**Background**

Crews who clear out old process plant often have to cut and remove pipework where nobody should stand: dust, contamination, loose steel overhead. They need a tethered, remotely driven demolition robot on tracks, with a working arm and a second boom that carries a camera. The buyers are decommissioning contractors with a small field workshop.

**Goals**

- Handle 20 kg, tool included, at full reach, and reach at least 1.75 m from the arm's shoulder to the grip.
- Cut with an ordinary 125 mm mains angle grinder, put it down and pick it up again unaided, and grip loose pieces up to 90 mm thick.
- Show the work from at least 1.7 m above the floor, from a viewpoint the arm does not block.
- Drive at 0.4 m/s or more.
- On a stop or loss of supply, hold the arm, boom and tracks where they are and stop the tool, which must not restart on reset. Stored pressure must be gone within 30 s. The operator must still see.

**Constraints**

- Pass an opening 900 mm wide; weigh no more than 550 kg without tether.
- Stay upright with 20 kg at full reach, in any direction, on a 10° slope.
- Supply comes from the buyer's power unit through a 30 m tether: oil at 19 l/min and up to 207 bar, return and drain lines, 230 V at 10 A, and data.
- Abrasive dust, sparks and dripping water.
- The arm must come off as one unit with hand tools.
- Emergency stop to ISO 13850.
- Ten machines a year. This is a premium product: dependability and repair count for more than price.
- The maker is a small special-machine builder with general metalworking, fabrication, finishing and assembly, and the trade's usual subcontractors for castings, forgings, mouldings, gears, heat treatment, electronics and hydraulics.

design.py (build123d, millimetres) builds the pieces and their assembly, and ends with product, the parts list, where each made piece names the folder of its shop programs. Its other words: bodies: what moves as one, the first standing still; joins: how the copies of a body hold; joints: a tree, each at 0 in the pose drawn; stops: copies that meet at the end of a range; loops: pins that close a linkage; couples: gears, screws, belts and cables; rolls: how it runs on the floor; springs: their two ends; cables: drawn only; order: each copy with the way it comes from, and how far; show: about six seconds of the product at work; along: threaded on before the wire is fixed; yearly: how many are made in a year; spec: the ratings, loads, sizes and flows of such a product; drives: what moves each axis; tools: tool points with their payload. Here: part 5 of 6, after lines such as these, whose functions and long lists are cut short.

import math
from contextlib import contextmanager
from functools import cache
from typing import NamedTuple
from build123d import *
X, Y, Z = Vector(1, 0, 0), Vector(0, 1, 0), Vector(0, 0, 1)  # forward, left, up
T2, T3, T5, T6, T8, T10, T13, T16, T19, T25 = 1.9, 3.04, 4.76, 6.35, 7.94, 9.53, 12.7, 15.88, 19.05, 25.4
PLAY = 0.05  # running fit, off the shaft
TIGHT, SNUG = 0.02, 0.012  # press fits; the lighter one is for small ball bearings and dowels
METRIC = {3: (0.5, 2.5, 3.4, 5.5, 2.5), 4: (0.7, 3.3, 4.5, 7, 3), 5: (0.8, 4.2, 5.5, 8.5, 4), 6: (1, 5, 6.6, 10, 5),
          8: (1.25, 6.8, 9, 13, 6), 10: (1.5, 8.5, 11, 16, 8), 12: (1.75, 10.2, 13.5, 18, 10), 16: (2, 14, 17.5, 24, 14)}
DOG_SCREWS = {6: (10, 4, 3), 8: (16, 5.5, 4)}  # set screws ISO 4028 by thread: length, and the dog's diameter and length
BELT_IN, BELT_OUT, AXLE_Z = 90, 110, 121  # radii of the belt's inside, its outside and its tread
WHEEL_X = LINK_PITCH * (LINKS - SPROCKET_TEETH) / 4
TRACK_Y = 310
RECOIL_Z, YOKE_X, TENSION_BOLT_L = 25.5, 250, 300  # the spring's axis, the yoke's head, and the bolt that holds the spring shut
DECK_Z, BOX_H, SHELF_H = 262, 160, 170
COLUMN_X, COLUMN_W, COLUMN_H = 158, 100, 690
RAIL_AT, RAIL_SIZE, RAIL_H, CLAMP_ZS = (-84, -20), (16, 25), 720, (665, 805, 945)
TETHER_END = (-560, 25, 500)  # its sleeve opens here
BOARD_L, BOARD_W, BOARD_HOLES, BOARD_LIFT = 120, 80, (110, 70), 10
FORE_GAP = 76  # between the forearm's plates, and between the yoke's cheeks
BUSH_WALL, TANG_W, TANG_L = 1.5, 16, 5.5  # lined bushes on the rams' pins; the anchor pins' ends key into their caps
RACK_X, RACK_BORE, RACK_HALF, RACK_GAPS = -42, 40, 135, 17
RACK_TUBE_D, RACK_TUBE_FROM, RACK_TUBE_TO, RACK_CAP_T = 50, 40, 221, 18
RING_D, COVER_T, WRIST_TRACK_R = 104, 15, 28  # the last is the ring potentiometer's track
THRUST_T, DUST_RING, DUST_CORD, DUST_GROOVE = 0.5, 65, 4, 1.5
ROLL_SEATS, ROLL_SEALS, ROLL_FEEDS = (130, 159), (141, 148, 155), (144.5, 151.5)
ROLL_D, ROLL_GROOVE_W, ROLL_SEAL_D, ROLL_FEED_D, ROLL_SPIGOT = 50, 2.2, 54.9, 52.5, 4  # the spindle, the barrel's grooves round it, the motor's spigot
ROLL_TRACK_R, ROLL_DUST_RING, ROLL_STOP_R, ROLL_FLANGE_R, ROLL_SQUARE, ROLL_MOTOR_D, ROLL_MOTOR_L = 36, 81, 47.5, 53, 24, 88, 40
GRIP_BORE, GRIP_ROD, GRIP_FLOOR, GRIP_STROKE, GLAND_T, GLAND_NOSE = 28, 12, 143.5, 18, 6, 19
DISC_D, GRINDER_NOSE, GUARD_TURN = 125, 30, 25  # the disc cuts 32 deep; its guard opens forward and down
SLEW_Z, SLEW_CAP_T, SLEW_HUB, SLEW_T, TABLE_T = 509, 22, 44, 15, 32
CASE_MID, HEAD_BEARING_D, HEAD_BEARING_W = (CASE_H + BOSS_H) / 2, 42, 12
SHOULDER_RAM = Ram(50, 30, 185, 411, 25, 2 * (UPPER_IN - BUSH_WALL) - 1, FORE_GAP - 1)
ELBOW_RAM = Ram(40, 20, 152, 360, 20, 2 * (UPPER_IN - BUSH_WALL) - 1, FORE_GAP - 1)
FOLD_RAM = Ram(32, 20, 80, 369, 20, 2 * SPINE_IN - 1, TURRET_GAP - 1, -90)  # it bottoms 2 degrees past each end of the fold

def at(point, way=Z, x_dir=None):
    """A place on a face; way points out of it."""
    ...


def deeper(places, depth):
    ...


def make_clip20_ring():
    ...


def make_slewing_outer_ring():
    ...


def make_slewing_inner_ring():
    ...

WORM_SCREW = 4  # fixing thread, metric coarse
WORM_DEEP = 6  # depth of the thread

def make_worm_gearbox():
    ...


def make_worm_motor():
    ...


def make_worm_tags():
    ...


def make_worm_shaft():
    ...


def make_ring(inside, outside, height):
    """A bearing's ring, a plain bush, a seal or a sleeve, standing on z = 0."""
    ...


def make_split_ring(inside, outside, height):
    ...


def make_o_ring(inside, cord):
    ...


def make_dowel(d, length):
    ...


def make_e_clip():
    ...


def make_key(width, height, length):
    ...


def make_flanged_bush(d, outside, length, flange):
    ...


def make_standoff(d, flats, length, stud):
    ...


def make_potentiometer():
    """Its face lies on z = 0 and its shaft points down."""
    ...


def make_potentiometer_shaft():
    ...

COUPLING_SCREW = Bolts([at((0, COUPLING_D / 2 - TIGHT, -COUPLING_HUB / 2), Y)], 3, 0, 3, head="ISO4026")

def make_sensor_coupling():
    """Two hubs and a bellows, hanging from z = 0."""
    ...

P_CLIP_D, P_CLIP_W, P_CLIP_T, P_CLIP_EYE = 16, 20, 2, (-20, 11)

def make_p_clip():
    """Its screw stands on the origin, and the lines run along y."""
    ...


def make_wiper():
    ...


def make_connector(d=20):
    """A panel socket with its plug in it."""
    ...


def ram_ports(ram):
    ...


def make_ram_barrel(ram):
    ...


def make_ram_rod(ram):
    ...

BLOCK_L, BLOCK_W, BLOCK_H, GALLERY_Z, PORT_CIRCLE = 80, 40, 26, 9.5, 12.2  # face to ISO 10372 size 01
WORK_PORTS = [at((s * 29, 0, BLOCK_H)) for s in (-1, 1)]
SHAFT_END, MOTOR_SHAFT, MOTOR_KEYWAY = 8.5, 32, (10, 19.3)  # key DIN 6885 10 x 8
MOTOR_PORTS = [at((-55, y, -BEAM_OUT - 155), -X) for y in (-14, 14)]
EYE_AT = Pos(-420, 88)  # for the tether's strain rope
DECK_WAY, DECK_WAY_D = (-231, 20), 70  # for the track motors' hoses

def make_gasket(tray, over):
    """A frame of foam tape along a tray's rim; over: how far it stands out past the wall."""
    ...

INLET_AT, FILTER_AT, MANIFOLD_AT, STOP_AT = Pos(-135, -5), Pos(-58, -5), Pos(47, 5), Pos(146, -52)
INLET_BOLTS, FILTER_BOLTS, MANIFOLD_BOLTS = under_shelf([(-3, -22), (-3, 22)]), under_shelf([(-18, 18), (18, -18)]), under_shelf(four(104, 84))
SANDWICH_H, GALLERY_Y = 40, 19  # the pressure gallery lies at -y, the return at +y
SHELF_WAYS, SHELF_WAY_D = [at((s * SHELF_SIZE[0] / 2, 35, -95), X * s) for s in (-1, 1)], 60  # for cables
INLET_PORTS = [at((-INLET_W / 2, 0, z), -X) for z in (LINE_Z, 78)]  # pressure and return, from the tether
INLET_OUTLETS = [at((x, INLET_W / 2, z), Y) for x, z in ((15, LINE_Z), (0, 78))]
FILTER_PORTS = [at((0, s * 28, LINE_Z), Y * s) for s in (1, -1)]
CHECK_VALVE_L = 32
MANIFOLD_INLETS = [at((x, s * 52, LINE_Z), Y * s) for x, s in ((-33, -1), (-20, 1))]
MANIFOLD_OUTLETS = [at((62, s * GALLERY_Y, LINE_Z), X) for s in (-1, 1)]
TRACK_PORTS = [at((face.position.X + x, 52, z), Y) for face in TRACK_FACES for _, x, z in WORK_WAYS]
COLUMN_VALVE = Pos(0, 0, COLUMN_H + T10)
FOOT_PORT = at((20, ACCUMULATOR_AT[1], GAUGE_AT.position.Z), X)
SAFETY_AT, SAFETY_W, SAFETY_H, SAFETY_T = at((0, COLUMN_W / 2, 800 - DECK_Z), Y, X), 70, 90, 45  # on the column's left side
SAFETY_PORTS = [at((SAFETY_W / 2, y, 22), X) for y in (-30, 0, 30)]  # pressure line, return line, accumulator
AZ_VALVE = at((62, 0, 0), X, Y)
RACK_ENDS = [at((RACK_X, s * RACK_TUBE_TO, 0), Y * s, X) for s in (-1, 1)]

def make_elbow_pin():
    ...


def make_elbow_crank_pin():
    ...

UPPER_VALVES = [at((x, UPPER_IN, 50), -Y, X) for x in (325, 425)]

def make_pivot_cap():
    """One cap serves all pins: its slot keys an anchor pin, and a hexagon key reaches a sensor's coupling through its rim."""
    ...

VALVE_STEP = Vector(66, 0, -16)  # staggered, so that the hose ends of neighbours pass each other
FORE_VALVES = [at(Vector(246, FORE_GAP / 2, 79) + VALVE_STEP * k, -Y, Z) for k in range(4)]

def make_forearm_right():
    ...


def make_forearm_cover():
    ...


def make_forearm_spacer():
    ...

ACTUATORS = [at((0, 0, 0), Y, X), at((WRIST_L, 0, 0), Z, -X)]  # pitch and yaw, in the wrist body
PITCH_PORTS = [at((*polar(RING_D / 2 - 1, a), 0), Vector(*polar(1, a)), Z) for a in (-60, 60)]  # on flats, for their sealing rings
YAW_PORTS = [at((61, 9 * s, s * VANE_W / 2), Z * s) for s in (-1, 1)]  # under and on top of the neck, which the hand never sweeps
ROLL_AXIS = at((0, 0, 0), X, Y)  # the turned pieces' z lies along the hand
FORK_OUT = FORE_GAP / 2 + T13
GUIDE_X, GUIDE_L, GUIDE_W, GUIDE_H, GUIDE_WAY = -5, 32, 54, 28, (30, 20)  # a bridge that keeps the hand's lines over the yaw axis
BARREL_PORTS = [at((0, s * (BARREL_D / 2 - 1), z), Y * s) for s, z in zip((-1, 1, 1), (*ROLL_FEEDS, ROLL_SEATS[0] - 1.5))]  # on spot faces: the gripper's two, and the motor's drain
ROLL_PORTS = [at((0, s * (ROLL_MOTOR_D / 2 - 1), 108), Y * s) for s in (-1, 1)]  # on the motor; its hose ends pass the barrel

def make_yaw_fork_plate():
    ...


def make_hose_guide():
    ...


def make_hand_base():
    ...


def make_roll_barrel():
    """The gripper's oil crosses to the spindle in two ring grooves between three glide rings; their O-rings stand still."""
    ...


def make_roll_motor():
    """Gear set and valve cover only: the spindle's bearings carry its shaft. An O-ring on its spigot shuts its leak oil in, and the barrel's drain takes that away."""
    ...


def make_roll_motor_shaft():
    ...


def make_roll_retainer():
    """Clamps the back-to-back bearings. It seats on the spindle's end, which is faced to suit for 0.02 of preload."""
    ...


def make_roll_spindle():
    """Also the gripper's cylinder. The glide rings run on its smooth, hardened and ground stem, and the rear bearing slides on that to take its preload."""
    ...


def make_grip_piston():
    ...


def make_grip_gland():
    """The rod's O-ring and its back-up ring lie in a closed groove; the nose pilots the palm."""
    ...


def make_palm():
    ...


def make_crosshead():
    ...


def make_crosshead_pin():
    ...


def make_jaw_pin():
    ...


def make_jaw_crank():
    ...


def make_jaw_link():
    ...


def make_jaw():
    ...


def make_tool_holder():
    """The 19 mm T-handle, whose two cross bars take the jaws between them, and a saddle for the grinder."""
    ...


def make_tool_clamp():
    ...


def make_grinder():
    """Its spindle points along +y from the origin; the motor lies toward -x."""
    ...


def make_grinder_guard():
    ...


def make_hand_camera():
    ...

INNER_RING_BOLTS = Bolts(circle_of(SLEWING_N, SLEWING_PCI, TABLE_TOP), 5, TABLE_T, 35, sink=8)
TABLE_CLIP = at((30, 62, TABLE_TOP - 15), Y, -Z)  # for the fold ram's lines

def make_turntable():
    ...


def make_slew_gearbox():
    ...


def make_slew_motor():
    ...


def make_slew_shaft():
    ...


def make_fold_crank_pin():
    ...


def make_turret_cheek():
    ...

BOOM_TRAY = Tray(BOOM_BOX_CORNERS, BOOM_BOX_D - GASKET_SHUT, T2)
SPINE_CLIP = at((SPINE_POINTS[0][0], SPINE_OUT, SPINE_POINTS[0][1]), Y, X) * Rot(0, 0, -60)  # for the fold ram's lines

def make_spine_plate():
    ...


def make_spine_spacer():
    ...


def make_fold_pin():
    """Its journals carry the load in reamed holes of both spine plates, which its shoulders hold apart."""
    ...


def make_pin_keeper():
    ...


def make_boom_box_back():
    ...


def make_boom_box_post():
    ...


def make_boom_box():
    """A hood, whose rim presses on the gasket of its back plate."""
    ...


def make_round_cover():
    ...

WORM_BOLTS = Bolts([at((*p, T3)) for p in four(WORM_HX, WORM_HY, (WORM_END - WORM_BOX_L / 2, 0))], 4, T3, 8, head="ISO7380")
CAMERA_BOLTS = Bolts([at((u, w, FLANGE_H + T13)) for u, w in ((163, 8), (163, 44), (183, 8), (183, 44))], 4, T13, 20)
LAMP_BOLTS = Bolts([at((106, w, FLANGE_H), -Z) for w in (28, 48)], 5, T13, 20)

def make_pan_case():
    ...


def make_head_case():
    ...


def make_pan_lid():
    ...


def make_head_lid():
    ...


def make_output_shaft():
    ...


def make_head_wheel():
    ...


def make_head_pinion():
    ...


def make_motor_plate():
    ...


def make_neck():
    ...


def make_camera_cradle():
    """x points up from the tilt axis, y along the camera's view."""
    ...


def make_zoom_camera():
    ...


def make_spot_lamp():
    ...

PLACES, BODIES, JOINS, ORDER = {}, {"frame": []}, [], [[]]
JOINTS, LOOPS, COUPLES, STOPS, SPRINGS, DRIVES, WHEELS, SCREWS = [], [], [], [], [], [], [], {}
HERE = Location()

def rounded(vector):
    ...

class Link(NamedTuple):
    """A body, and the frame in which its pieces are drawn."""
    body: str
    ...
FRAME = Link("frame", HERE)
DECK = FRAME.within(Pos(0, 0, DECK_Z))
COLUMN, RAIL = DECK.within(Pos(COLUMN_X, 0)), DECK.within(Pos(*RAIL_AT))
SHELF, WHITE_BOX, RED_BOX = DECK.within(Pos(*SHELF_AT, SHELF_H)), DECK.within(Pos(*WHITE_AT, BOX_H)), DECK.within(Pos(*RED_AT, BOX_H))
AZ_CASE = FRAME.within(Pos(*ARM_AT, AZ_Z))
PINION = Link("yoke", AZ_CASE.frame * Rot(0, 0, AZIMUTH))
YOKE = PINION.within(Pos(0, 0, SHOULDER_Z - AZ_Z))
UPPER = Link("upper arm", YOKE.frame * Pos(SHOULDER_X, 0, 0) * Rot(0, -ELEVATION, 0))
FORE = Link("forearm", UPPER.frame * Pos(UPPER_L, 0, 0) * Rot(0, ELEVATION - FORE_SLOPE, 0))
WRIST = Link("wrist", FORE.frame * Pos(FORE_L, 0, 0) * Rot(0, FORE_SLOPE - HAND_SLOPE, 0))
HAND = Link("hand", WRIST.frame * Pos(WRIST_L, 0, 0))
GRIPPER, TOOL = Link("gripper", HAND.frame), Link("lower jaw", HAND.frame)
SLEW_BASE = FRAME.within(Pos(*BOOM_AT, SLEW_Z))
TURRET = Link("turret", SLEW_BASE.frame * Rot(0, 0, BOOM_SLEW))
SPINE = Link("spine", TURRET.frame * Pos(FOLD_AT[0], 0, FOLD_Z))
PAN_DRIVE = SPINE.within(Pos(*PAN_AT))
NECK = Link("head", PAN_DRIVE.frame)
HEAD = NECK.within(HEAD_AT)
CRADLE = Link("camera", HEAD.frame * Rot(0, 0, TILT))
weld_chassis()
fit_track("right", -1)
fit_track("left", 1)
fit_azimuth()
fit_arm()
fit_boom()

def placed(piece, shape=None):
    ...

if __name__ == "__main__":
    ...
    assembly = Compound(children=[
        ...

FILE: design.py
        *placed("Ring potentiometer", make_ring(2 * ROLL_TRACK_R - 5, 2 * ROLL_TRACK_R + 5, 0.5)),  # Ring potentiometer
        *placed("Wrist potentiometer", make_ring(2 * WRIST_TRACK_R - 5, 2 * WRIST_TRACK_R + 5, 0.5)),  # Wrist potentiometer
        *placed("Wrist dust ring", make_o_ring(DUST_RING, DUST_CORD)),  # Wrist dust ring
        *placed("Roll barrel", make_roll_barrel()),  # Roll barrel
        *placed("Roll bearing inner ring", make_ring(50, 56, 7)),  # Roll bearing inner ring
        *placed("Roll bearing outer ring", make_ring(56.1, 65, 7)),  # Roll bearing outer ring
        *placed("Roll spindle", make_roll_spindle()),  # Roll spindle
        *placed("Roll seal", make_o_ring(51.5, 1.8)),  # Roll seal
        *placed("Roll glide ring", make_ring(ROLL_D - SNUG, 51.8, ROLL_GROOVE_W - 2 * PLAY)),  # Roll glide ring
        *placed("Roll motor seal", make_o_ring(62, 1.5)),  # Roll motor seal
        *placed("Grip piston", make_grip_piston()),  # Grip piston
        *placed("Grip piston seal", make_o_ring(24.5, 2)),  # Grip piston seal
        *placed("Grip gland", make_grip_gland()),  # Grip gland
        *placed("Gland seal", make_o_ring(25.5, 1.5)),  # Gland seal
        *placed("Rod seal", make_o_ring(11.5, 2)),  # Rod seal
        *placed("Rod back-up ring", make_split_ring(GRIP_ROD, 15.1, 1)),  # Rod back-up ring
        *placed("Roll dust ring", make_o_ring(ROLL_DUST_RING, 3)),  # Roll dust ring
        *placed("Roll retainer", make_roll_retainer()),  # Roll retainer
        *placed("Wiper", make_wiper()),  # Wiper
        *placed("Roll motor shaft", make_roll_motor_shaft()),  # Roll motor shaft
        *placed("Roll motor", make_roll_motor()),  # Roll motor
        *placed("Hand base", make_hand_base()),  # Hand base
        *placed("Palm", make_palm()),  # Palm
        *placed("Jaw bush", make_ring(8.04, 12 + 2 * TIGHT, 16)),  # Jaw bush
        *placed("Crosshead", make_crosshead()),  # Crosshead
        *placed("Crosshead pin", make_crosshead_pin()),  # Crosshead pin
        *placed("Jaw crank", make_jaw_crank()),  # Jaw crank
        *placed("Jaw pin", make_jaw_pin()),  # Jaw pin
        *placed("Jaw link", make_jaw_link()),  # Jaw link
        *placed("Jaw", make_jaw()),  # Jaw
        *placed("E-clip", make_e_clip()),  # E-clip
        *placed("Dowel 8x20", make_dowel(8, 20)),  # Dowel 8x20
        *placed("Yaw fork plate", make_yaw_fork_plate()),  # Yaw fork plate
        *placed("Hose guide", make_hose_guide()),  # Hose guide
        *placed("Hand camera", make_hand_camera()),  # Hand camera
        *placed("Forearm right", make_forearm_right()),  # Forearm right
        *placed("Forearm spacer", make_forearm_spacer()),  # Forearm spacer
        *placed("Forearm cover", make_forearm_cover()),  # Forearm cover
        *placed("Elbow pin", make_elbow_pin()),  # Elbow pin
        *placed("Elbow crank pin", make_elbow_crank_pin()),  # Elbow crank pin
        *placed("Pivot cap", make_pivot_cap()),  # Pivot cap
        *placed("Sensor coupling", make_sensor_coupling()),  # Sensor coupling
        *placed("Tool holder", make_tool_holder()),  # Tool holder
        *placed("Grinder guard", make_grinder_guard()),  # Grinder guard
        *placed("Cutting disc", make_ring(14, DISC_D, 2)),  # Cutting disc
        *placed("Grinder", make_grinder()),  # Grinder
        *placed("Tool clamp", make_tool_clamp()),  # Tool clamp
        *placed("Slewing inner ring", make_slewing_inner_ring()),  # Slewing inner ring
        *placed("Slewing outer ring", make_slewing_outer_ring()),  # Slewing outer ring
        *placed("Turntable", make_turntable()),  # Turntable
        *placed("Dowel 10x40", make_dowel(10, 40)),  # Dowel 10x40
        *placed("Turret cheek", make_turret_cheek()),  # Turret cheek
        *placed("Fold bush", make_flanged_bush(20.02, 23, 11.5, 30)),  # Fold bush
        *placed("Slew shaft", make_slew_shaft()),  # Slew shaft
        *placed("Slew motor", make_slew_motor()),  # Slew motor
        *placed("Slew gearbox", make_slew_gearbox()),  # Slew gearbox
        *placed("Fold ram rod", make_ram_rod(FOLD_RAM)),  # Fold ram rod
        *placed("Fold ram barrel", make_ram_barrel(FOLD_RAM)),  # Fold ram barrel
        *placed("Fold crank pin", make_fold_crank_pin()),  # Fold crank pin
        *placed("Spine plate", make_spine_plate()),  # Spine plate
        *placed("Spine spacer", make_spine_spacer()),  # Spine spacer
        *placed("Fold pin", make_fold_pin()),  # Fold pin
        *placed("Pin keeper", make_pin_keeper()),  # Pin keeper
        *placed("P-clip", make_p_clip()),  # P-clip
        *placed("Pan case", make_pan_case()),  # Pan case
        *placed("Head bearing inner ring", make_ring(20, 27, HEAD_BEARING_W)),  # Head bearing inner ring
        *placed("Head bearing outer ring", make_ring(27.1, HEAD_BEARING_D, HEAD_BEARING_W)),  # Head bearing outer ring
        *placed("Head case", make_head_case()),  # Head case
        *placed("Camera cradle", make_camera_cradle()),  # Camera cradle
        *placed("Output shaft", make_output_shaft()),  # Output shaft
        *placed("Dowel 3x12", make_dowel(3, 12)),  # Dowel 3x12
        *placed("Spot lamp", make_spot_lamp()),  # Spot lamp
        *placed("Zoom camera", make_zoom_camera()),  # Zoom camera
        *placed("Key 5x5x10", make_key(5, 5, 10)),  # Key 5x5x10
        *placed("Head wheel", make_head_wheel()),  # Head wheel
        *placed("Circlip 20", make_clip20_ring()),  # Circlip 20
        *placed("Drive standoff", make_standoff(4, 7, 20, 8)),  # Drive standoff
        *placed("Motor plate", make_motor_plate()),  # Motor plate
        *placed("Worm shaft", make_worm_shaft()),  # Worm shaft
        *placed("Worm motor", make_worm_motor()),  # Worm motor
        *placed("Worm tags", make_worm_tags()),  # Worm tags
        *placed("Worm gearbox", make_worm_gearbox()),  # Worm gearbox
        *placed("Head pinion", make_head_pinion()),  # Head pinion
        *placed("Head lid", make_head_lid()),  # Head lid
        *placed("Round cover", make_round_cover()),  # Round cover
        *placed("Neck", make_neck()),  # Neck
        *placed("Neck connector", make_connector()),  # Neck connector
        *placed("Pan sensor shaft", make_potentiometer_shaft()),  # Pan sensor shaft
        *placed("Pan sensor", make_potentiometer()),  # Pan sensor
        *placed("Pan lid", make_pan_lid()),  # Pan lid
        *placed("Boom box back", make_boom_box_back()),  # Boom box back
        *placed("Boom box gasket", make_gasket(BOOM_TRAY, 3)),  # Boom box gasket
        *placed("Boom box post", make_boom_box_post()),  # Boom box post
        *placed("Boom box", make_boom_box()),  # Boom box
        *placed("Set screw M3x3"),  # Set screw M3x3
        *placed("Set screw M4x4"),  # Set screw M4x4
        *placed("Set screw M4x6"),  # Set screw M4x6
        *placed("Dog set screw M6x10"),  # Dog set screw M6x10
        *placed("Dog set screw M8x16"),  # Dog set screw M8x16
        *placed("Screw M3x6"),  # Screw M3x6
        *placed("Screw M3x8"),  # Screw M3x8
        *placed("Screw M4x10"),  # Screw M4x10
        *placed("Screw M4x12"),  # Screw M4x12
        *placed("Screw M4x20"),  # Screw M4x20
        *placed("Screw M4x50"),  # Screw M4x50
        *placed("Screw M5x10"),  # Screw M5x10
        *placed("Screw M5x12"),  # Screw M5x12
        *placed("Screw M5x20"),  # Screw M5x20
        *placed("Screw M5x35"),  # Screw M5x35
        *placed("Screw M5x90"),  # Screw M5x90
        *placed("Screw M5x100"),  # Screw M5x100
        *placed("Screw M6x14"),  # Screw M6x14
        *placed("Screw M6x20"),  # Screw M6x20
        *placed("Screw M6x25"),  # Screw M6x25

        *placed("Screw M6x30"),  # Screw M6x30
        *placed("Screw M6x55"),  # Screw M6x55
        *placed("Screw M8x16"),  # Screw M8x16
        *placed("Screw M8x25"),  # Screw M8x25
        *placed("Screw M8x30"),  # Screw M8x30
        *placed("Screw M8x35"),  # Screw M8x35
        *placed("Screw M8x45"),  # Screw M8x45
        *placed("Screw M8x90"),  # Screw M8x90
        *placed("Screw M8x110"),  # Screw M8x110
        *placed("Screw M8x180"),  # Screw M8x180
        *placed("Screw M10x22"),  # Screw M10x22
        *placed("Screw M10x25"),  # Screw M10x25
        *placed("Screw M10x35"),  # Screw M10x35
        *placed("Screw M10x45"),  # Screw M10x45
        *placed("Screw M12x35"),  # Screw M12x35
        *placed("Screw M12x40"),  # Screw M12x40
        *placed("Screw M12x45"),  # Screw M12x45
        *placed("Button screw M3x6"),  # Button screw M3x6
        *placed("Button screw M3x10"),  # Button screw M3x10
        *placed("Button screw M4x8"),  # Button screw M4x8
        *placed("Button screw M4x10"),  # Button screw M4x10
        *placed("Button screw M4x12"),  # Button screw M4x12
        *placed("Button screw M4x16"),  # Button screw M4x16
        *placed("Button screw M4x35"),  # Button screw M4x35
        *placed("Button screw M6x12"),  # Button screw M6x12
        *placed("Button screw M8x8"),  # Button screw M8x8
        *placed("Button screw M8x10"),  # Button screw M8x10
        *placed("Button screw M8x20"),  # Button screw M8x20
        *placed("Button screw M8x25"),  # Button screw M8x25
        *placed("Button screw M8x30"),  # Button screw M8x30
    ])


# ---------------------------------------------------------------- the product

STEEL, ALU, STAINLESS = "structural steel S355", "aluminium 6061-T6", "stainless steel 303"
DARK, GREY, WHITE, BLACK = "#45464a paint", "#77797b paint", "#f2f2ee paint", "#17181f paint"
MADE = [
    (STEEL, "#4b4c4c paint", "Inner beam plate, Outer beam plate, Beam top, Spring bulkhead, Spring seat, Recoil stop, Rub rail, Slide rail, Idler yoke arm, Idler yoke head, Guard spacer, Cross tube, Cross flange, Keel plate, Bumper, Deck, Deck rib, Ballast plate, Keel weight"),
    (STEEL, "#5a5754 paint", "Column, Column cap, Accumulator band, Gusset, Boom pedestal, Pedestal cap, Arm pedestal, Arm flange, Box post, Hose rail"),
    (STEEL, "#6e6a63 paint", "Idler guard"),
    (STEEL, "#e6e08a paint", "Stay"),
    ("wear steel 450 HB", DARK, "Sprocket"),
    ("steel C45", DARK, "Sprocket hub, Sprocket disc, Idler, Bottom roller"),
    ("steel C45", "zinc steel", "Roller axle, Idler axle, Grease cylinder, Shaft retainer, Seal sleeve, Head pinion"),
    ("spring steel", "blackened steel", "Recoil spring"),
    ("steel DC01", "#dfe3dc paint", "White box, White lid"),
    ("steel DC01", "#cf2236 paint", "Red box, Red lid"),
    ("steel DC01", "#c4c8cc paint", "Valve shelf"),
    ("alloy steel 42CrMo4", "blackened steel", "Azimuth pinion, Rack piston"),
    ("case-hardening steel 16MnCr5", "blackened steel", "Vane shaft"),
    (STEEL, "blackened steel", "Rack cylinder"),
    (ALU, "#24377e paint", "Inlet block"),
    (ALU, "#e0141e paint", "Accumulator foot"),
    (ALU, "anodised aluminium", "Drive manifold, Lock valve block, Upper arm spacer, Forearm spacer, Spine spacer, Pivot cap, Motor plate, Camera cradle, Tool clamp, Tool holder, Palm, Hose guide"),
    (ALU, GREY, "Azimuth base, Azimuth housing, Azimuth cover, Rack cap, Upper arm left, Upper arm right, Upper arm web"),
    ("aluminium 7075-T6", GREY, "Yoke foot, Yoke cheek"),
    (ALU, "#6b6c68 paint", "Forearm long web, Forearm short web, Forearm crown web"),
    (ALU, "#50514b paint", "Forearm cover"),
    ("aluminium 7075-T6", "#6b6c68 paint", "Forearm left, Forearm right, Wrist body, Vane cover, Yaw fork plate"),
    (ALU, "#2d3033 paint", "Hand base, Roll barrel, Turntable"),
    ("stainless steel 420", "stainless steel", "Shoulder pin, Elbow pin, Shoulder ram pin, Elbow ram pin, Shoulder crank pin, Elbow crank pin, Fold crank pin, Fold pin"),
    (STAINLESS, "stainless steel", "Output shaft, Grease plunger"),
    ("alloy steel 42CrMo4", "nickel", "Roll spindle, Roll retainer, Grip piston, Crosshead, Jaw crank, Jaw link, Jaw"),
    ("phosphor bronze", "bronze", "Grip gland, Head wheel, Rack guide"),
    (ALU, "#c9c2a4 paint", "Turret cheek"),
    (ALU, BLACK, "Spine plate"),
    (STEEL, BLACK, "Pin keeper"),
    (ALU, "#555a66 paint", "Pan case, Pan lid"),
    (ALU, WHITE, "Boom box back, Boom box post, Round cover, Neck, Head case, Head lid"),
    ("aluminium 5052-H32", WHITE, "Boom box"),
    ("rubber NBR", "black rubber", "Vane side seal"),
    ("FR4", "green", "Driver board"),
]


def bought(name, grams, finish="steel", material="steel", *threads):
    return {"bought": name, "grams": grams, "finish": finish, "material": material, **({"threads": [t for row in threads for t in row]} if threads else {})}


def threads(places, d, length, male=False, pitch=None):
    return [{"male": male, "d": d, "pitch": pitch or METRIC[d][0], "from": rounded(p.position), "to": rounded((p * Pos(0, 0, -length)).position)} for p in places]


def unit(name, **parts):
    return {piece.replace("_", " "): bought(name, *rest) for piece, rest in parts.items()}


def ram_pieces(name, ram, barrel_grams, rod_grams, more=""):
    return unit(f"hydraulic cylinder {ram.bore}/{ram.rod} x {ram.stroke}, cross tubes bored {ram.pin + 2 * BUSH_WALL:.0f} H7, 250 bar, a hose-burst valve in each port{more}",
                **{f"{name} ram barrel": (barrel_grams, DARK), f"{name} ram rod": (rod_grams, "chrome")})


RUBBER = ("black rubber", "rubber NBR")
M20 = threads([HERE], 20, 9, True, 1.5)
# Socket cap screws are of class 12.9, the tension bolts 8.8. Every screw is set in medium threadlocker, but for the earth screw and the bleed screws.
BOUGHT = {
    **{piece: {"bought": f"{head} M{d}x{length}", "finish": "blackened steel" if head == "ISO4762" else "stainless steel"} for piece, (head, d, length) in SCREWS.items()},
    **{f"Dog set screw M{d}x{length}": bought(f"dog point set screw ISO 4028 M{d} x {length}, 45H, with locking patch", round(0.004 * d * d * length, 1), "blackened steel", "steel", threads([HERE], d, length - dog_l, True))
       for d, (length, _, dog_l) in DOG_SCREWS.items()},
    **{f"Dowel {d}x{length}": bought(f"hardened dowel pin ISO 8734 {d} m6 x {length}", round(0.0061 * d * d * length, 1)) for d, length in ((3, 12), (6, 20), (8, 20), (10, 24), (10, 40))},
    **{piece: {"bought": f"ORING {size}", "finish": RUBBER[0], "material": RUBBER[1]} for piece, size in (
        ("Rack seal", "32.5x2.65"), ("Rack cap seal", "41x1.5"), ("Vane shaft seal", "24.5x1.5"), ("Vane cover seal", "74.5x1.5"), ("Roll seal", "51.5x1.8"),
        ("Grip piston seal", "24.5x2"), ("Gland seal", "25.5x1.5"), ("Rod seal", "11.5x2"), ("Vane hub seal", "28x1.5"), ("Wrist dust ring", "65x4"),
        ("Roll dust ring", "81x3"), ("Roll motor seal", "62x1.5"), ("Lock valve seal", "6.2x1"))},
    **{f"{name} bearing {ring} ring": {"bought": f"BEARING {number}"} for name, number in (("Wheel", 6204), ("Head", 6004)) for ring in ("inner", "outer")},
    **{f"Nut M{d}": {"bought": f"ISO7040 M{d}"} for d in (12, 16)},
    **{f"Grommet {d}": bought(f"push-in grommet for a {d} mm hole", d / 5, *RUBBER) for d in (20, SHELF_WAY_D, DECK_WAY_D)},
    "Tension bolt": bought(f"hexagon screw DIN 933 M16 x {TENSION_BOLT_L}, threaded to the head", 445, "zinc steel", "steel", threads([HERE], 16, TENSION_BOLT_L, True)),
    "Plunger seal": bought("hydraulic rod seal 30 x 40 x 7, polyurethane U-cup, 93 Shore A, 400 bar", 3.7, "blue rubber", "polyurethane rubber"),
    "Grease valve": bought("track adjuster fill and release valve M10 x 1, with grease nipple and sealing ring", 20, "zinc steel", "steel", threads([HERE], 10, 7, True, 1)),
    "Grease": bought("lithium grease NLGI 2, topped up by gun until the belt is taut", 13, "#b98a3c plastic", "grease"),
    "Eye bolt": bought("eye bolt DIN 580 M10", 110, "zinc steel", "steel", threads([HERE], 10, 17, True)),
    "Track belt": bought("rubber track 150 x 72 x 30, steel cord and inserts", 14000, "#2e2f31 rubber", "rubber NR"),
    **unit("orbital hydraulic motor 200 cm3 with spring brake and counterbalance valve, SAE A flange, 32 mm keyed shaft",
           Track_motor=(7800, BLACK, "cast iron"), Track_motor_shaft=(790, "steel", "steel", threads([Pos(0, 0, SHAFT_END)], 8, 21))),
    **unit("taper roller bearing 30210, 50 x 90 x 21.75", Taper_bearing_outer_ring=(178,), Taper_bearing_inner_ring=(362,)),
    **unit("angular contact ball bearing 71810, 50 x 65 x 7", Roll_bearing_outer_ring=(28,), Roll_bearing_inner_ring=(24,)),
    **unit("bolted crossed roller bearing 55 x 120 x 15, static 29.5 kN",
           Slewing_outer_ring=(631,), Slewing_inner_ring=(369, "steel", "steel", threads(deeper(INNER_RING_BOLTS.places, TABLE_T), 5, SLEW_T))),
    **unit("bearingless orbital hydraulic motor 50 cm3, 210 bar, side ports M8 x 1, 65 mm spigot, 24 mm square drive",
           Roll_motor=(2150, BLACK, "steel", threads(ROLL_PORTS, 8, 9, pitch=1)), Roll_motor_shaft=(240,)),
    **unit("planetary gear motor 24 V 120 W with brake, encoder and built-in RS-485 drive, 900:1, 150 N m", Slew_gearbox=(5200, "#b5ad92 paint"), Slew_motor=(2600, "#3f4a48 paint"), Slew_shaft=(590,)),
    **unit("worm gear motor 24 V 15 rpm, 3.5 N m, 58 x 40, shaft 8 mm",
           Worm_gearbox=(230, "zinc alloy", "zinc alloy", threads(deeper(WORM_BOLTS.places, T3), WORM_SCREW, WORM_DEEP)),
           Worm_motor=(160, "nickel"), Worm_tags=(0.22, "brass", "brass"), Worm_shaft=(18.7,)),
    **unit("flanged conductive plastic potentiometer 5k, 345 degrees, sealed", Potentiometer=(22, "black plastic", "PBT-GF30"), Potentiometer_shaft=(6,)),
    **unit("flanged Hall-effect angle sensor, 360 degrees, 12 bits, 5 V, sealed", Pan_sensor=(22, "black plastic", "PBT-GF30"), Pan_sensor_shaft=(6,)),
    **unit("angle grinder 230 V 1100 W, double insulated, lock-on switch, 125 mm disc", Grinder=(1900, "aluminium", "aluminium"), Grinder_guard=(180, "#3c549c paint"), Cutting_disc=(45, "#5870b4 plastic", "bakelite")),
    **ram_pieces("Shoulder", SHOULDER_RAM, 3900, 2700), **ram_pieces("Elbow", ELBOW_RAM, 2600, 1300), **ram_pieces("Fold", FOLD_RAM, 1700, 950, ", with position sensor"),
    "Shoulder bush": bought("flanged composite bush 35 x 39 x 16, flange 47", 36),
    "Elbow bush": bought("flanged composite bush 30 x 34 x 16, flange 42", 31),
    "Fold bush": bought("flanged composite bush 20 x 23 x 11.5, flange 30", 11),
    "Shoulder anchor bush": bought("flanged composite bush 25 x 28 x 16.5, flange 35", 19),
    "Elbow anchor bush": bought("flanged composite bush 20 x 23 x 16.5, flange 30", 15),
    "Ram bush 25": bought("wrapped steel-backed composite bush 25 x 28 x 25", 23),
    "Ram bush 20": bought("wrapped steel-backed composite bush 20 x 23 x 20", 15),
    "Sensor coupling": bought("miniature bellows coupling 12 x 25, bore 6, gives 0.4 endwise and 0.2 sideways", 6, "stainless steel", "stainless steel 304", threads(COUPLING_SCREW.places, 3, 3)),
    "Jaw bush": bought("solid bronze bush 8 x 12 x 16", 9, "bronze", "phosphor bronze"),
    "Vane bush": bought("steel-backed composite bush 25 x 28 x 12", 11),
    "Shaft seal": bought("radial shaft seal 60 x 80 x 8", 25, *RUBBER),
    "Rack glide ring": bought("polyurethane piston glide ring, 93 Shore A, for a 40 bore, groove 32.5 x 3.2, 250 bar", 0.7, "blue rubber", "polyurethane rubber"),
    "Rack wear ring": bought("split bronze-filled PTFE wear ring for a 40 bore, groove 36.9 x 4", 1.9, "brown plastic", "PTFE") | {"flexible": True},
    "Roll glide ring": bought("carbon-filled PTFE rotary glide ring for a 50 shaft, groove 54.9 x 2.2, 300 bar", 0.6, "black plastic", "PTFE") | {"flexible": True},
    "Vane seal": bought("polyurethane sealing strip 3 x 3.5 x 42.4", 0.5, *RUBBER),
    "Vane hub ring": bought("solid bronze-filled PTFE ring 28 x 32 x 1.25", 0.6, "brown plastic", "PTFE"),
    "Vane back-up ring": bought("PTFE back-up ring 25 x 27.3 x 0.8", 0.16, "white plastic", "PTFE"),
    "Rod back-up ring": bought("split PTFE back-up ring 12 x 15.1 x 1", 0.14, "white plastic", "PTFE") | {"flexible": True},
    "Vane thrust washer": bought("PTFE-faced thrust washer 25 x 44 x 0.5", 3.5),
    "Crosshead pin": bought("hardened oversize dowel pin 6.03 x 30", 6.7),
    "Jaw pin": bought("hardened hinge pin 8 g6, grip 29.5, with head and groove for an E-clip", 13.7),
    "E-clip": {"bought": "DIN6799 6", "finish": "blackened steel"},
    "Circlip 20": bought("shaft circlip DIN 471 20 x 1.2, groove 19 x 1.3", 1.3, "blackened steel", "spring steel") | {"flexible": True},
    "Key 14x9x56": bought("parallel key DIN 6885 A 14 x 9 x 56", 52),
    "Preload shim": bought("shim rings DIN 988 40 x 50, a pack of about 1 mm", 5.5),
    "Key 5x5x10": bought("parallel key DIN 6885 A 5 x 5 x 10", 1.8),
    "Ring potentiometer": bought("self-adhesive foil ring potentiometer 5k, 72 mm track", 1, "black plastic", "PET"),
    "Wrist potentiometer": bought("self-adhesive foil ring potentiometer 5k, 56 mm track", 0.7, "black plastic", "PET"),
    "Wiper": bought("spring plunger M6 x 12, wiper for a foil potentiometer", 2, "steel", "steel", threads([Pos(0, 0, 12)], 6, 10.4, True)),
    "Servo valve": bought("two-stage servo valve, 7 l/min, 210 bar, 20 mA in 1000 ohms, ISO 10372 size 01", 190, "aluminium", "aluminium"),
    "Lock valve": bought("check valve cartridge M12 x 1 with its own 3.5 mm seat, head seal and 230 bar relief", 16, "steel", "steel", threads([HERE], 12, 6, True, 1)),
    "Pilot piston": bought("8 mm pilot piston for a check valve cartridge", 2.9),
    "Bleed screw": bought("cone point set screw ISO 4027 M5 x 6, 45H", 0.7, "blackened steel", "steel", threads([HERE], 5, 4, True)),
    "Buffer battery": bought("sealed 24 V 3 A buffer unit with 75 Wh lithium iron phosphate battery, charger, one-hour timer and no feed back to the supply, IP67", 1600, "aluminium", "aluminium"),
    "Track valve": bought("proportional directional valve NG6, 24 V 0.8 A", 2000, DARK),
    "Reducing valve": bought("pressure reducing sandwich valve NG6, in P, set to 150 bar", 1000, DARK),  # 450 N m at the sprocket
    "Dump valve": bought("solenoid cartridge valve M20 x 1.5, normally open, 24 V 0.9 A", 650, "black plastic", "steel", threads([HERE], 20, 12, True, 1.5)),
    "Oil sensor": bought("oil pressure and temperature sensor 250 bar, M12 x 1.5", 70, "stainless steel", "steel", threads([HERE], 12, 9, True, 1.5)),
    "Pressure filter": bought("pressure filter 3 micron, 210 bar", 1300, "#d8d8d8 paint", "steel", threads(deeper(FILTER_BOLTS.places, T3), 8, FILTER_BOLTS.depth), threads(FILTER_PORTS, 16, 12, pitch=1.5)),
    "Check valve": bought("in-line check valve M16 x 1.5 to 10 mm pipe, 315 bar, 30 l/min, opening at 0.5 bar", 95, "zinc steel", "steel", threads([HERE], 16, 10, True, 1.5)),
    "Safety block": bought("accumulator safety block with 3/2 solenoid valve 24 V 0.9 A, 0.8 mm bleed orifice and 230 bar relief, ports M12 x 1.5", 1400, DARK, "aluminium", threads(SAFETY_PORTS, 12, 12, pitch=1.5)),
    "Accumulator": bought("piston accumulator 1.5 l, 250 bar, port M20 x 1.5", 11000, "#e8101c paint", "steel", threads([HERE], 20, 15, True, 1.5)),
    "Pressure gauge": bought("back entry pressure gauge 63 mm, 400 bar, M12 x 1.5", 200, "brass", "brass", threads([HERE], 12, 9, True, 1.5)),
    "Hose clamp": bought("twin pipe clamp DIN 3015-3, 18 mm", 45, "#1f9e86 plastic", "PP"),
    "P-clip": bought("rubber-lined steel P-clip DIN 3016-1, 16 mm, band 20 wide, M8", 22, "zinc steel"),
    "Reflector": bought("self-adhesive reflector strip", 25, "#a8341c plastic", "acrylic"),
    **unit("emergency stop button 22 mm, twist release, 2 NC", Stop_button=(70, "#c8142c plastic", "PA6", threads([HERE], 22, 14, True, 1)),
           Stop_button_nut=(5, "black plastic", "PA6", threads([Pos(0, 0, 6)], 22, 6, pitch=1))),
    "Power supply": bought("power supply 230 V to 24 V 15 A, fused", 1100, "aluminium", "aluminium"),
    "Safety relay": bought("two-channel safety relay 24 V, three contacts of 8 A, manual reset", 200, "yellow plastic", "PA6 V0"),
    "Mains breaker": bought("two-pole residual current and overcurrent breaker 230 V 10 A, 30 mA", 130, "grey plastic", "PA6 V0"),
    "Fuse block": bought("four-way fuse block 32 V with common feed, and mini blade fuses of 3, 3, 5 and 7.5 A", 45, "black plastic", "PA6 V0"),
    "Grinder contactor": bought("contactor 9 A, coil 24 V", 480, "grey plastic", "PA6 V0"),
    "Video encoder": bought("two-channel video encoder with RS-485 gateway, 24 V 6 W", 220, "aluminium", "aluminium"),
    "Cable gland": bought("brass cable gland M20 x 1.5 with bend relief", 55, "nickel", "brass", M20),
    "Connector": bought("circular connector, 19 poles 8 A, keyed, M20 x 1.5 socket with plug", 70, "nickel", "brass", M20),
    "Arm connector": bought("circular connector, 32 poles 5 A, keyed, M25 x 1.5 socket with plug", 115, "nickel", "brass", threads([HERE], 25, 9, True, 1.5)),
    "Arm connector nut": bought("gland lock nut M25 x 1.5", 12, "nickel", "brass", threads([Pos(0, 0, 5)], 25, 5, pitch=1.5)),
    "Vent plug": bought("pressure equalising plug M20 x 1.5, IP68", 35, "nickel", "brass", M20),
    "Thread plug": bought("screw plug M10 with grip", 4, "#b0202c plastic", "HDPE", threads([HERE], 10, 8, True)),
    **{piece: bought(f"self-adhesive closed-cell EPDM foam tape 10 x 5, {length} long", length / 140, "black foam", "foam")
       for piece, length in (("White lid gasket", 950), ("Red lid gasket", 670), ("Boom box gasket", 910))},
    "Tilt sensor": bought("two-axis inclinometer, 24 V, RS-485", 30, "black plastic", "PBT-GF30"),
    "Neck connector": bought("circular connector, 19 poles 8 A, keyed, M20 x 1.5 socket with moulded plug", 60, "#d8cc58 plastic", "brass", M20),
    "Gland nut": bought("gland lock nut M20 x 1.5", 9, "nickel", "brass", threads([Pos(0, 0, 5)], 20, 5, pitch=1.5)),
    "Board standoff": bought("hexagon standoff M3 x 10, male 6", 2, "brass", "brass", threads([HERE], 3, 6, True), threads([Pos(0, 0, BOARD_LIFT)], 3, 6.9)),
    "Drive standoff": bought("hexagon standoff M4 x 20, male 8", 7, "brass", "brass", threads([HERE], 4, 8, True), threads([Pos(0, 0, 20)], 4, 9.2)),
    "Hand camera": bought("sealed miniature camera with 90 degree lens and LED ring, 24 V 3 W", 110, "aluminium", "aluminium"),
    "Zoom camera": bought("sealed zoom camera, 24 V 6 W", 450, "#9aa2ac paint", "aluminium", threads(deeper(CAMERA_BOLTS.places, T13), 4, 10)),
    "Spot lamp": bought("tubular LED spot lamp, 24 V 10 W", 350, "#3a3d48 paint", "aluminium", threads(deeper(LAMP_BOLTS.places, T13), 5, 10)),
}

CABLES = []
HOSE, PIPE, SLEEVE, LEAD_GREY, YELLOW = "black rubber", "stainless steel", "#8f9092 plastic", "#9a9ea4 plastic", "#d9b83c plastic"


def via(link, *points):
    return [(link.body, Vector(link.point(*point))) for point in points]


def leaving(link, place, out, start=0):
    """Straight out of a port or a terminal."""
    return via(link.within(place), (0, 0, start), (0, 0, out))


def entering(link, place, out, end=0):
    return leaving(link, place, out, end)[::-1]


def through(link, place, length, out, inside=14):
    """Outward through a gland, a plug or a wall."""
    return via(link.within(place), (0, 0, -inside), (0, 0, length), (0, 0, length + out))


def lay(d, finish, *stretches, r=None):
    """A line round the corners of its stretches, bent to the radius r or as widely as they allow."""
    corners = [corner for stretch in stretches for corner in stretch]
    legs = [b - a for (_, a), (_, b) in zip(corners, corners[1:])]
    bends = [0] + [math.tan(math.radians(u.get_angle(v)) / 2) for u, v in zip(legs, legs[1:])] + [0]
    room = [leg.length / max(a + b, 1e-6) for leg, a, b in zip(legs, bends, bends[1:])]
    stations = [(*corners[0], legs[0])]
    for k, (body, corner) in enumerate(corners[1:-1], 1):
        back = bends[k] * min(room[k - 1], room[k], r or math.inf)
        stations += [(body, corner + leg.normalized() * back * s, leg) for leg, s in ((legs[k - 1], -1), (legs[k], 1))]
    stations.append((*corners[-1], legs[-1]))
    stations = [b for a, b in zip([None] + stations, stations) if not a or (a[1] - b[1]).length > 1]
    CABLES.append({"d": d, "finish": finish, "through": [[body, rounded(point), rounded(way.normalized())] for body, point, way in stations]})


VALVE_ROW = FORE.within(at(FORE_VALVES[0].position, -Y, VALVE_STEP.cross(Y)))
BANJO = BLOCK_W / 2 + 3.5


def wrist_loop(y, width=30):
    """Slack inside the forearm's nose, which pays out as the wrist pitches down."""
    return via(FORE, (501 - width / 2, y, 45), (501 - width / 2, y, -20), (501 + width / 2, y, -20), (501 + width / 2, y, 76))


def over_wrist(y, lane):
    """Over the pitch actuator, and through the guide on the yaw axis."""
    return via(WRIST, (45, y, 84)) + via(HAND, *[(GUIDE_X + s * GUIDE_L, lane, FORK_OUT + GUIDE_WAY[1] / 2) for s in (-1, 1)])


def fold_loop(side, rise):
    """A line of the fold ram hangs slack down the drum to the turntable's clip, loops round the front of the fold axis to the spine's clip, and passes behind the spine."""
    x, z = P_CLIP_EYE[0] + side, P_CLIP_EYE[1] + rise
    return via(TURRET.within(TABLE_CLIP), (x - 250, 75 - side, z), (x, 75 - side, z), (x, -125 - side, z)) + via(SPINE.within(SPINE_CLIP), (x, 55 + side, z), (x, -130, z))


def lay_oil_lines():
    """Each line ends in its port; the tees, banjos and hose ends are left out."""
    inlet, manifold = SHELF.within(INLET_AT), SHELF.within(MANIFOLD_AT)
    lay(36, HOSE, via(FRAME, TETHER_END, (-650, 60, 520), (-1000, 200, 570), (-1390, 430, 610), (-1380, 800, 670), (-1000, 1000, 690), (-480, 1100, 750), (-330, 1200, 18), (100, 1300, 18)))
    lay(5, "steel", via(FRAME, TETHER_END, (-520, 70, 420)), via(DECK.within(EYE_AT), (-12, 0, 36)))  # strain rope
    for port, z in zip(INLET_PORTS, (-8, 8)):
        lay(16, HOSE, leaving(inlet, port, 45), via(FRAME, Vector(TETHER_END) + Z * z))
    lay(10, PIPE, leaving(inlet, INLET_OUTLETS[0], 50), entering(SHELF.within(FILTER_AT), FILTER_PORTS[0], 57))
    lay(10, PIPE, leaving(SHELF.within(FILTER_AT), FILTER_PORTS[1], 64, CHECK_VALVE_L), entering(manifold, MANIFOLD_INLETS[0], 50))
    lay(14, HOSE, leaving(inlet, INLET_OUTLETS[1], 100), entering(manifold, MANIFOLD_INLETS[1], 90))
    for k, port in enumerate(TRACK_PORTS):
        s, side = (-1, -1, 1, 1)[k], (-1, 1, -1, 1)[k]
        x, y, mount = DECK_WAY[0] + 14 * s, DECK_WAY[1] - 14 * side, FRAME.within(at((-WHEEL_X, s * TRACK_Y, AXLE_Z), Y * s, -X))
        lay(10, HOSE, leaving(manifold, port, 47 + 7 * side), via(manifold, (port.position.X, 99 + 7 * side, -62 - 15 * side)), via(FRAME, (x, y, 320 + 15 * side), (x, y, 205 - 10 * side)), entering(mount, MOTOR_PORTS[k % 2], 55), r=40)
    safety = COLUMN.within(SAFETY_AT)
    lay(10, HOSE, leaving(safety, SAFETY_PORTS[0], 40), via(FRAME, (233, -10, 812), (262, -22, 800)))
    lay(10, HOSE, leaving(safety, SAFETY_PORTS[1], 58), via(FRAME, (262, 21, 785)))
    lay(10, HOSE, leaving(safety, SAFETY_PORTS[2], 35), via(FRAME, (228, -45, 690)), entering(COLUMN, FOOT_PORT, 55))

    valves, azimuth = VALVE_ROW, AZ_CASE.within(AZ_VALVE)
    for k, s in enumerate((-1, 1)):  # pressure, then return
        y, top = RAIL_AT[1] + 19 * s, (COLUMN_X, 30 * s, DECK_Z + COLUMN_H + T10 + GALLERY_Z)
        arch = via(FRAME, (-108, y, 1130), (-10, y, 1215), (98, 30 * s, 1165))
        lay(14, PIPE, leaving(manifold, MANIFOLD_OUTLETS[k], 55), via(FRAME, (-108, GALLERY_Y * s, 520), (-108, y, 600)), arch, via(FRAME, (98, *top[1:]), top), r=70)
        lay(24, SLEEVE, via(FRAME, (-108, y, CLAMP_ZS[-1] + 18)), arch, via(FRAME, (98, 30 * s, 1060)), r=70)  # its guard sleeve
        lay(12, HOSE, via(FRAME, top, (212, *top[1:]), (262, *top[1:]), (262, 20 * s, 760), (240, 45 + 15 * s, 630)), via(YOKE, (-120, 10 * s, -35), (-10, 10 * s, 20)), via(UPPER, (130, 10 * s, 105), (240, 10 * s, 122)))
        lay(12, (PIPE, HOSE)[k], via(UPPER, (240, 10 * s, 122), (300, 10 * s, 128), (900, 10 * s, 97)))
        lay(18, PIPE, via(UPPER, (862, 10 * s, 99), (900, 10 * s, 97)))  # the ferrule of the elbow's hose
        lay(6, HOSE, via(UPPER, (900, 10 * s, 97), (960, 10 * s, 120)), via(FORE, (-135, 10 * s, 40), (-40, 10 * s, 54), (70, 10 * s, 62)), via(valves, (42 * s, 75, 32), (42 * s, 35, 32), (42 * s, -3 * VALVE_STEP.length + 34 * s, 32)))
        for n in range(len(FORE_VALVES)):
            lay(6, PIPE, via(valves, (42 * s, 34 * s - VALVE_STEP.length * n, 32)), via(FORE.within(FORE_VALVES[n]), (0, BANJO * s, GALLERY_Z)))
        lay(6, HOSE, via(FRAME, (262, 24 * s, 850), (290, 20 * s, 600), (345, 20, 560 + 20 * s)), via(azimuth, *[(x, BANJO * s, GALLERY_Z) for x in (-130, -80, 0)]))
        lay(6, HOSE, leaving(azimuth, WORK_PORTS[k], 30), via(AZ_CASE, (105, s * 150, -55), (RACK_X, s * 263, -60)), entering(AZ_CASE.within(RACK_ENDS[k]), Pos(0, 0, RACK_CAP_T), 24), r=24)
        fold_port = Link("fold barrel", PLACES["Fold ram barrel"][0])
        lay(8, HOSE, leaving(COLUMN.within(COLUMN_VALVE), WORK_PORTS[k], 125 - 45 * k), via(FRAME, (285 - 15 * k, -75, 1085 - 40 * k)), fold_loop(4 * s, 0), entering(fold_port, ram_ports(FOLD_RAM)[k], 105 - 15 * k), r=50)
    lay(6, PIPE, via(UPPER, (240, 10, 122), (278, 30, 122), (274, 46, 50 + BANJO), (425, 46, 50 + BANJO)), r=18)
    lay(6, PIPE, via(UPPER, (240, -10, 122), (278, -10, 122), (278, -10, 32), (284, 46, 50 - BANJO), (425, 46, 50 - BANJO)), r=18)
    for valve, port, out, ram, end, *corners in ((0, 0, 24, "Shoulder", 1, (232, 8, 50), (235, 39.5, 5)), (0, 1, 24, "Shoulder", 0, (396, 8, 22), (420, 39.5, -5)),
                                                 (1, 0, 60, "Elbow", 1, (455, -28, 52), (500, -20, 60), (560, 45, 60), (700, 42, 52)), (1, 1, 24, "Elbow", 0, (525, 25, 50), (575, 34.5, 50))):
        barrel = Link(f"{ram.lower()} barrel", PLACES[f"{ram} ram barrel"][0] * ram_ports({"Shoulder": SHOULDER_RAM, "Elbow": ELBOW_RAM}[ram])[end])
        lay(6, HOSE, leaving(UPPER.within(UPPER_VALVES[valve]), WORK_PORTS[port], out), via(UPPER, *corners), via(barrel, (0, 0, 3.5)))

    barrel = HAND.within(ROLL_AXIS)
    for k, s in enumerate((-1, 1)):  # under and over the wrist
        to_hand = lambda y, lane, x: (over_wrist(y, lane) if s > 0 else via(WRIST, (45, y, -78)) + via(HAND, (-20, lane, -64))) + via(HAND, (x - 45, y + 7, 68 * s))
        ends = [to_hand(-23, -11, ROLL_FEEDS[k]) + entering(barrel, BARREL_PORTS[k], 26), to_hand(-16, -6, 108) + entering(barrel, ROLL_PORTS[k], 33),
                entering(WRIST.within(ACTUATORS[1]), YAW_PORTS[k], 55), entering(WRIST.within(ACTUATORS[0]), PITCH_PORTS[1 - k], 34)]
        for n, end in enumerate(ends):  # grip, roll, yaw and pitch
            y = 7 * n - 23
            slack = wrist_loop(y) if s > 0 else via(FORE, (466, y, -8), (486, y, -50), (520, y, -66)) + via(WRIST, (-45, y, -85))
            beside = via(valves, (29 * s, -3 * VALVE_STEP.length, FORE_GAP / 2 - y)) * (n < 3)
            lay(4, HOSE, leaving(FORE.within(FORE_VALVES[n]), WORK_PORTS[k], FORE_GAP / 2 - BLOCK_H - y), beside, slack, end, r=None if n == 3 else 40)
    # the roll motor's leak oil has a line of its own, to the tether's drain
    lay(6, HOSE, leaving(barrel, BARREL_PORTS[2], 36), over_wrist(16, 1)[::-1], wrist_loop(16, 38)[::-1], via(valves, (42, -3 * VALVE_STEP.length, 40), (42, 75, 40)),
        via(FORE, (70, 0, 62), (-40, 0, 54), (-135, 0, 40)), via(UPPER, (960, 0, 120), (900, 0, 107), (300, 0, 138), (130, 0, 115)), via(YOKE, (-10, 0, 30), (-120, 0, -25)),
        via(FRAME, (205, 80, 560), (130, 90, 350), (-40, 50, 340), (-230, 56, 340), (-490, 44, 345), (-510, 52, 420), TETHER_END), r=70)
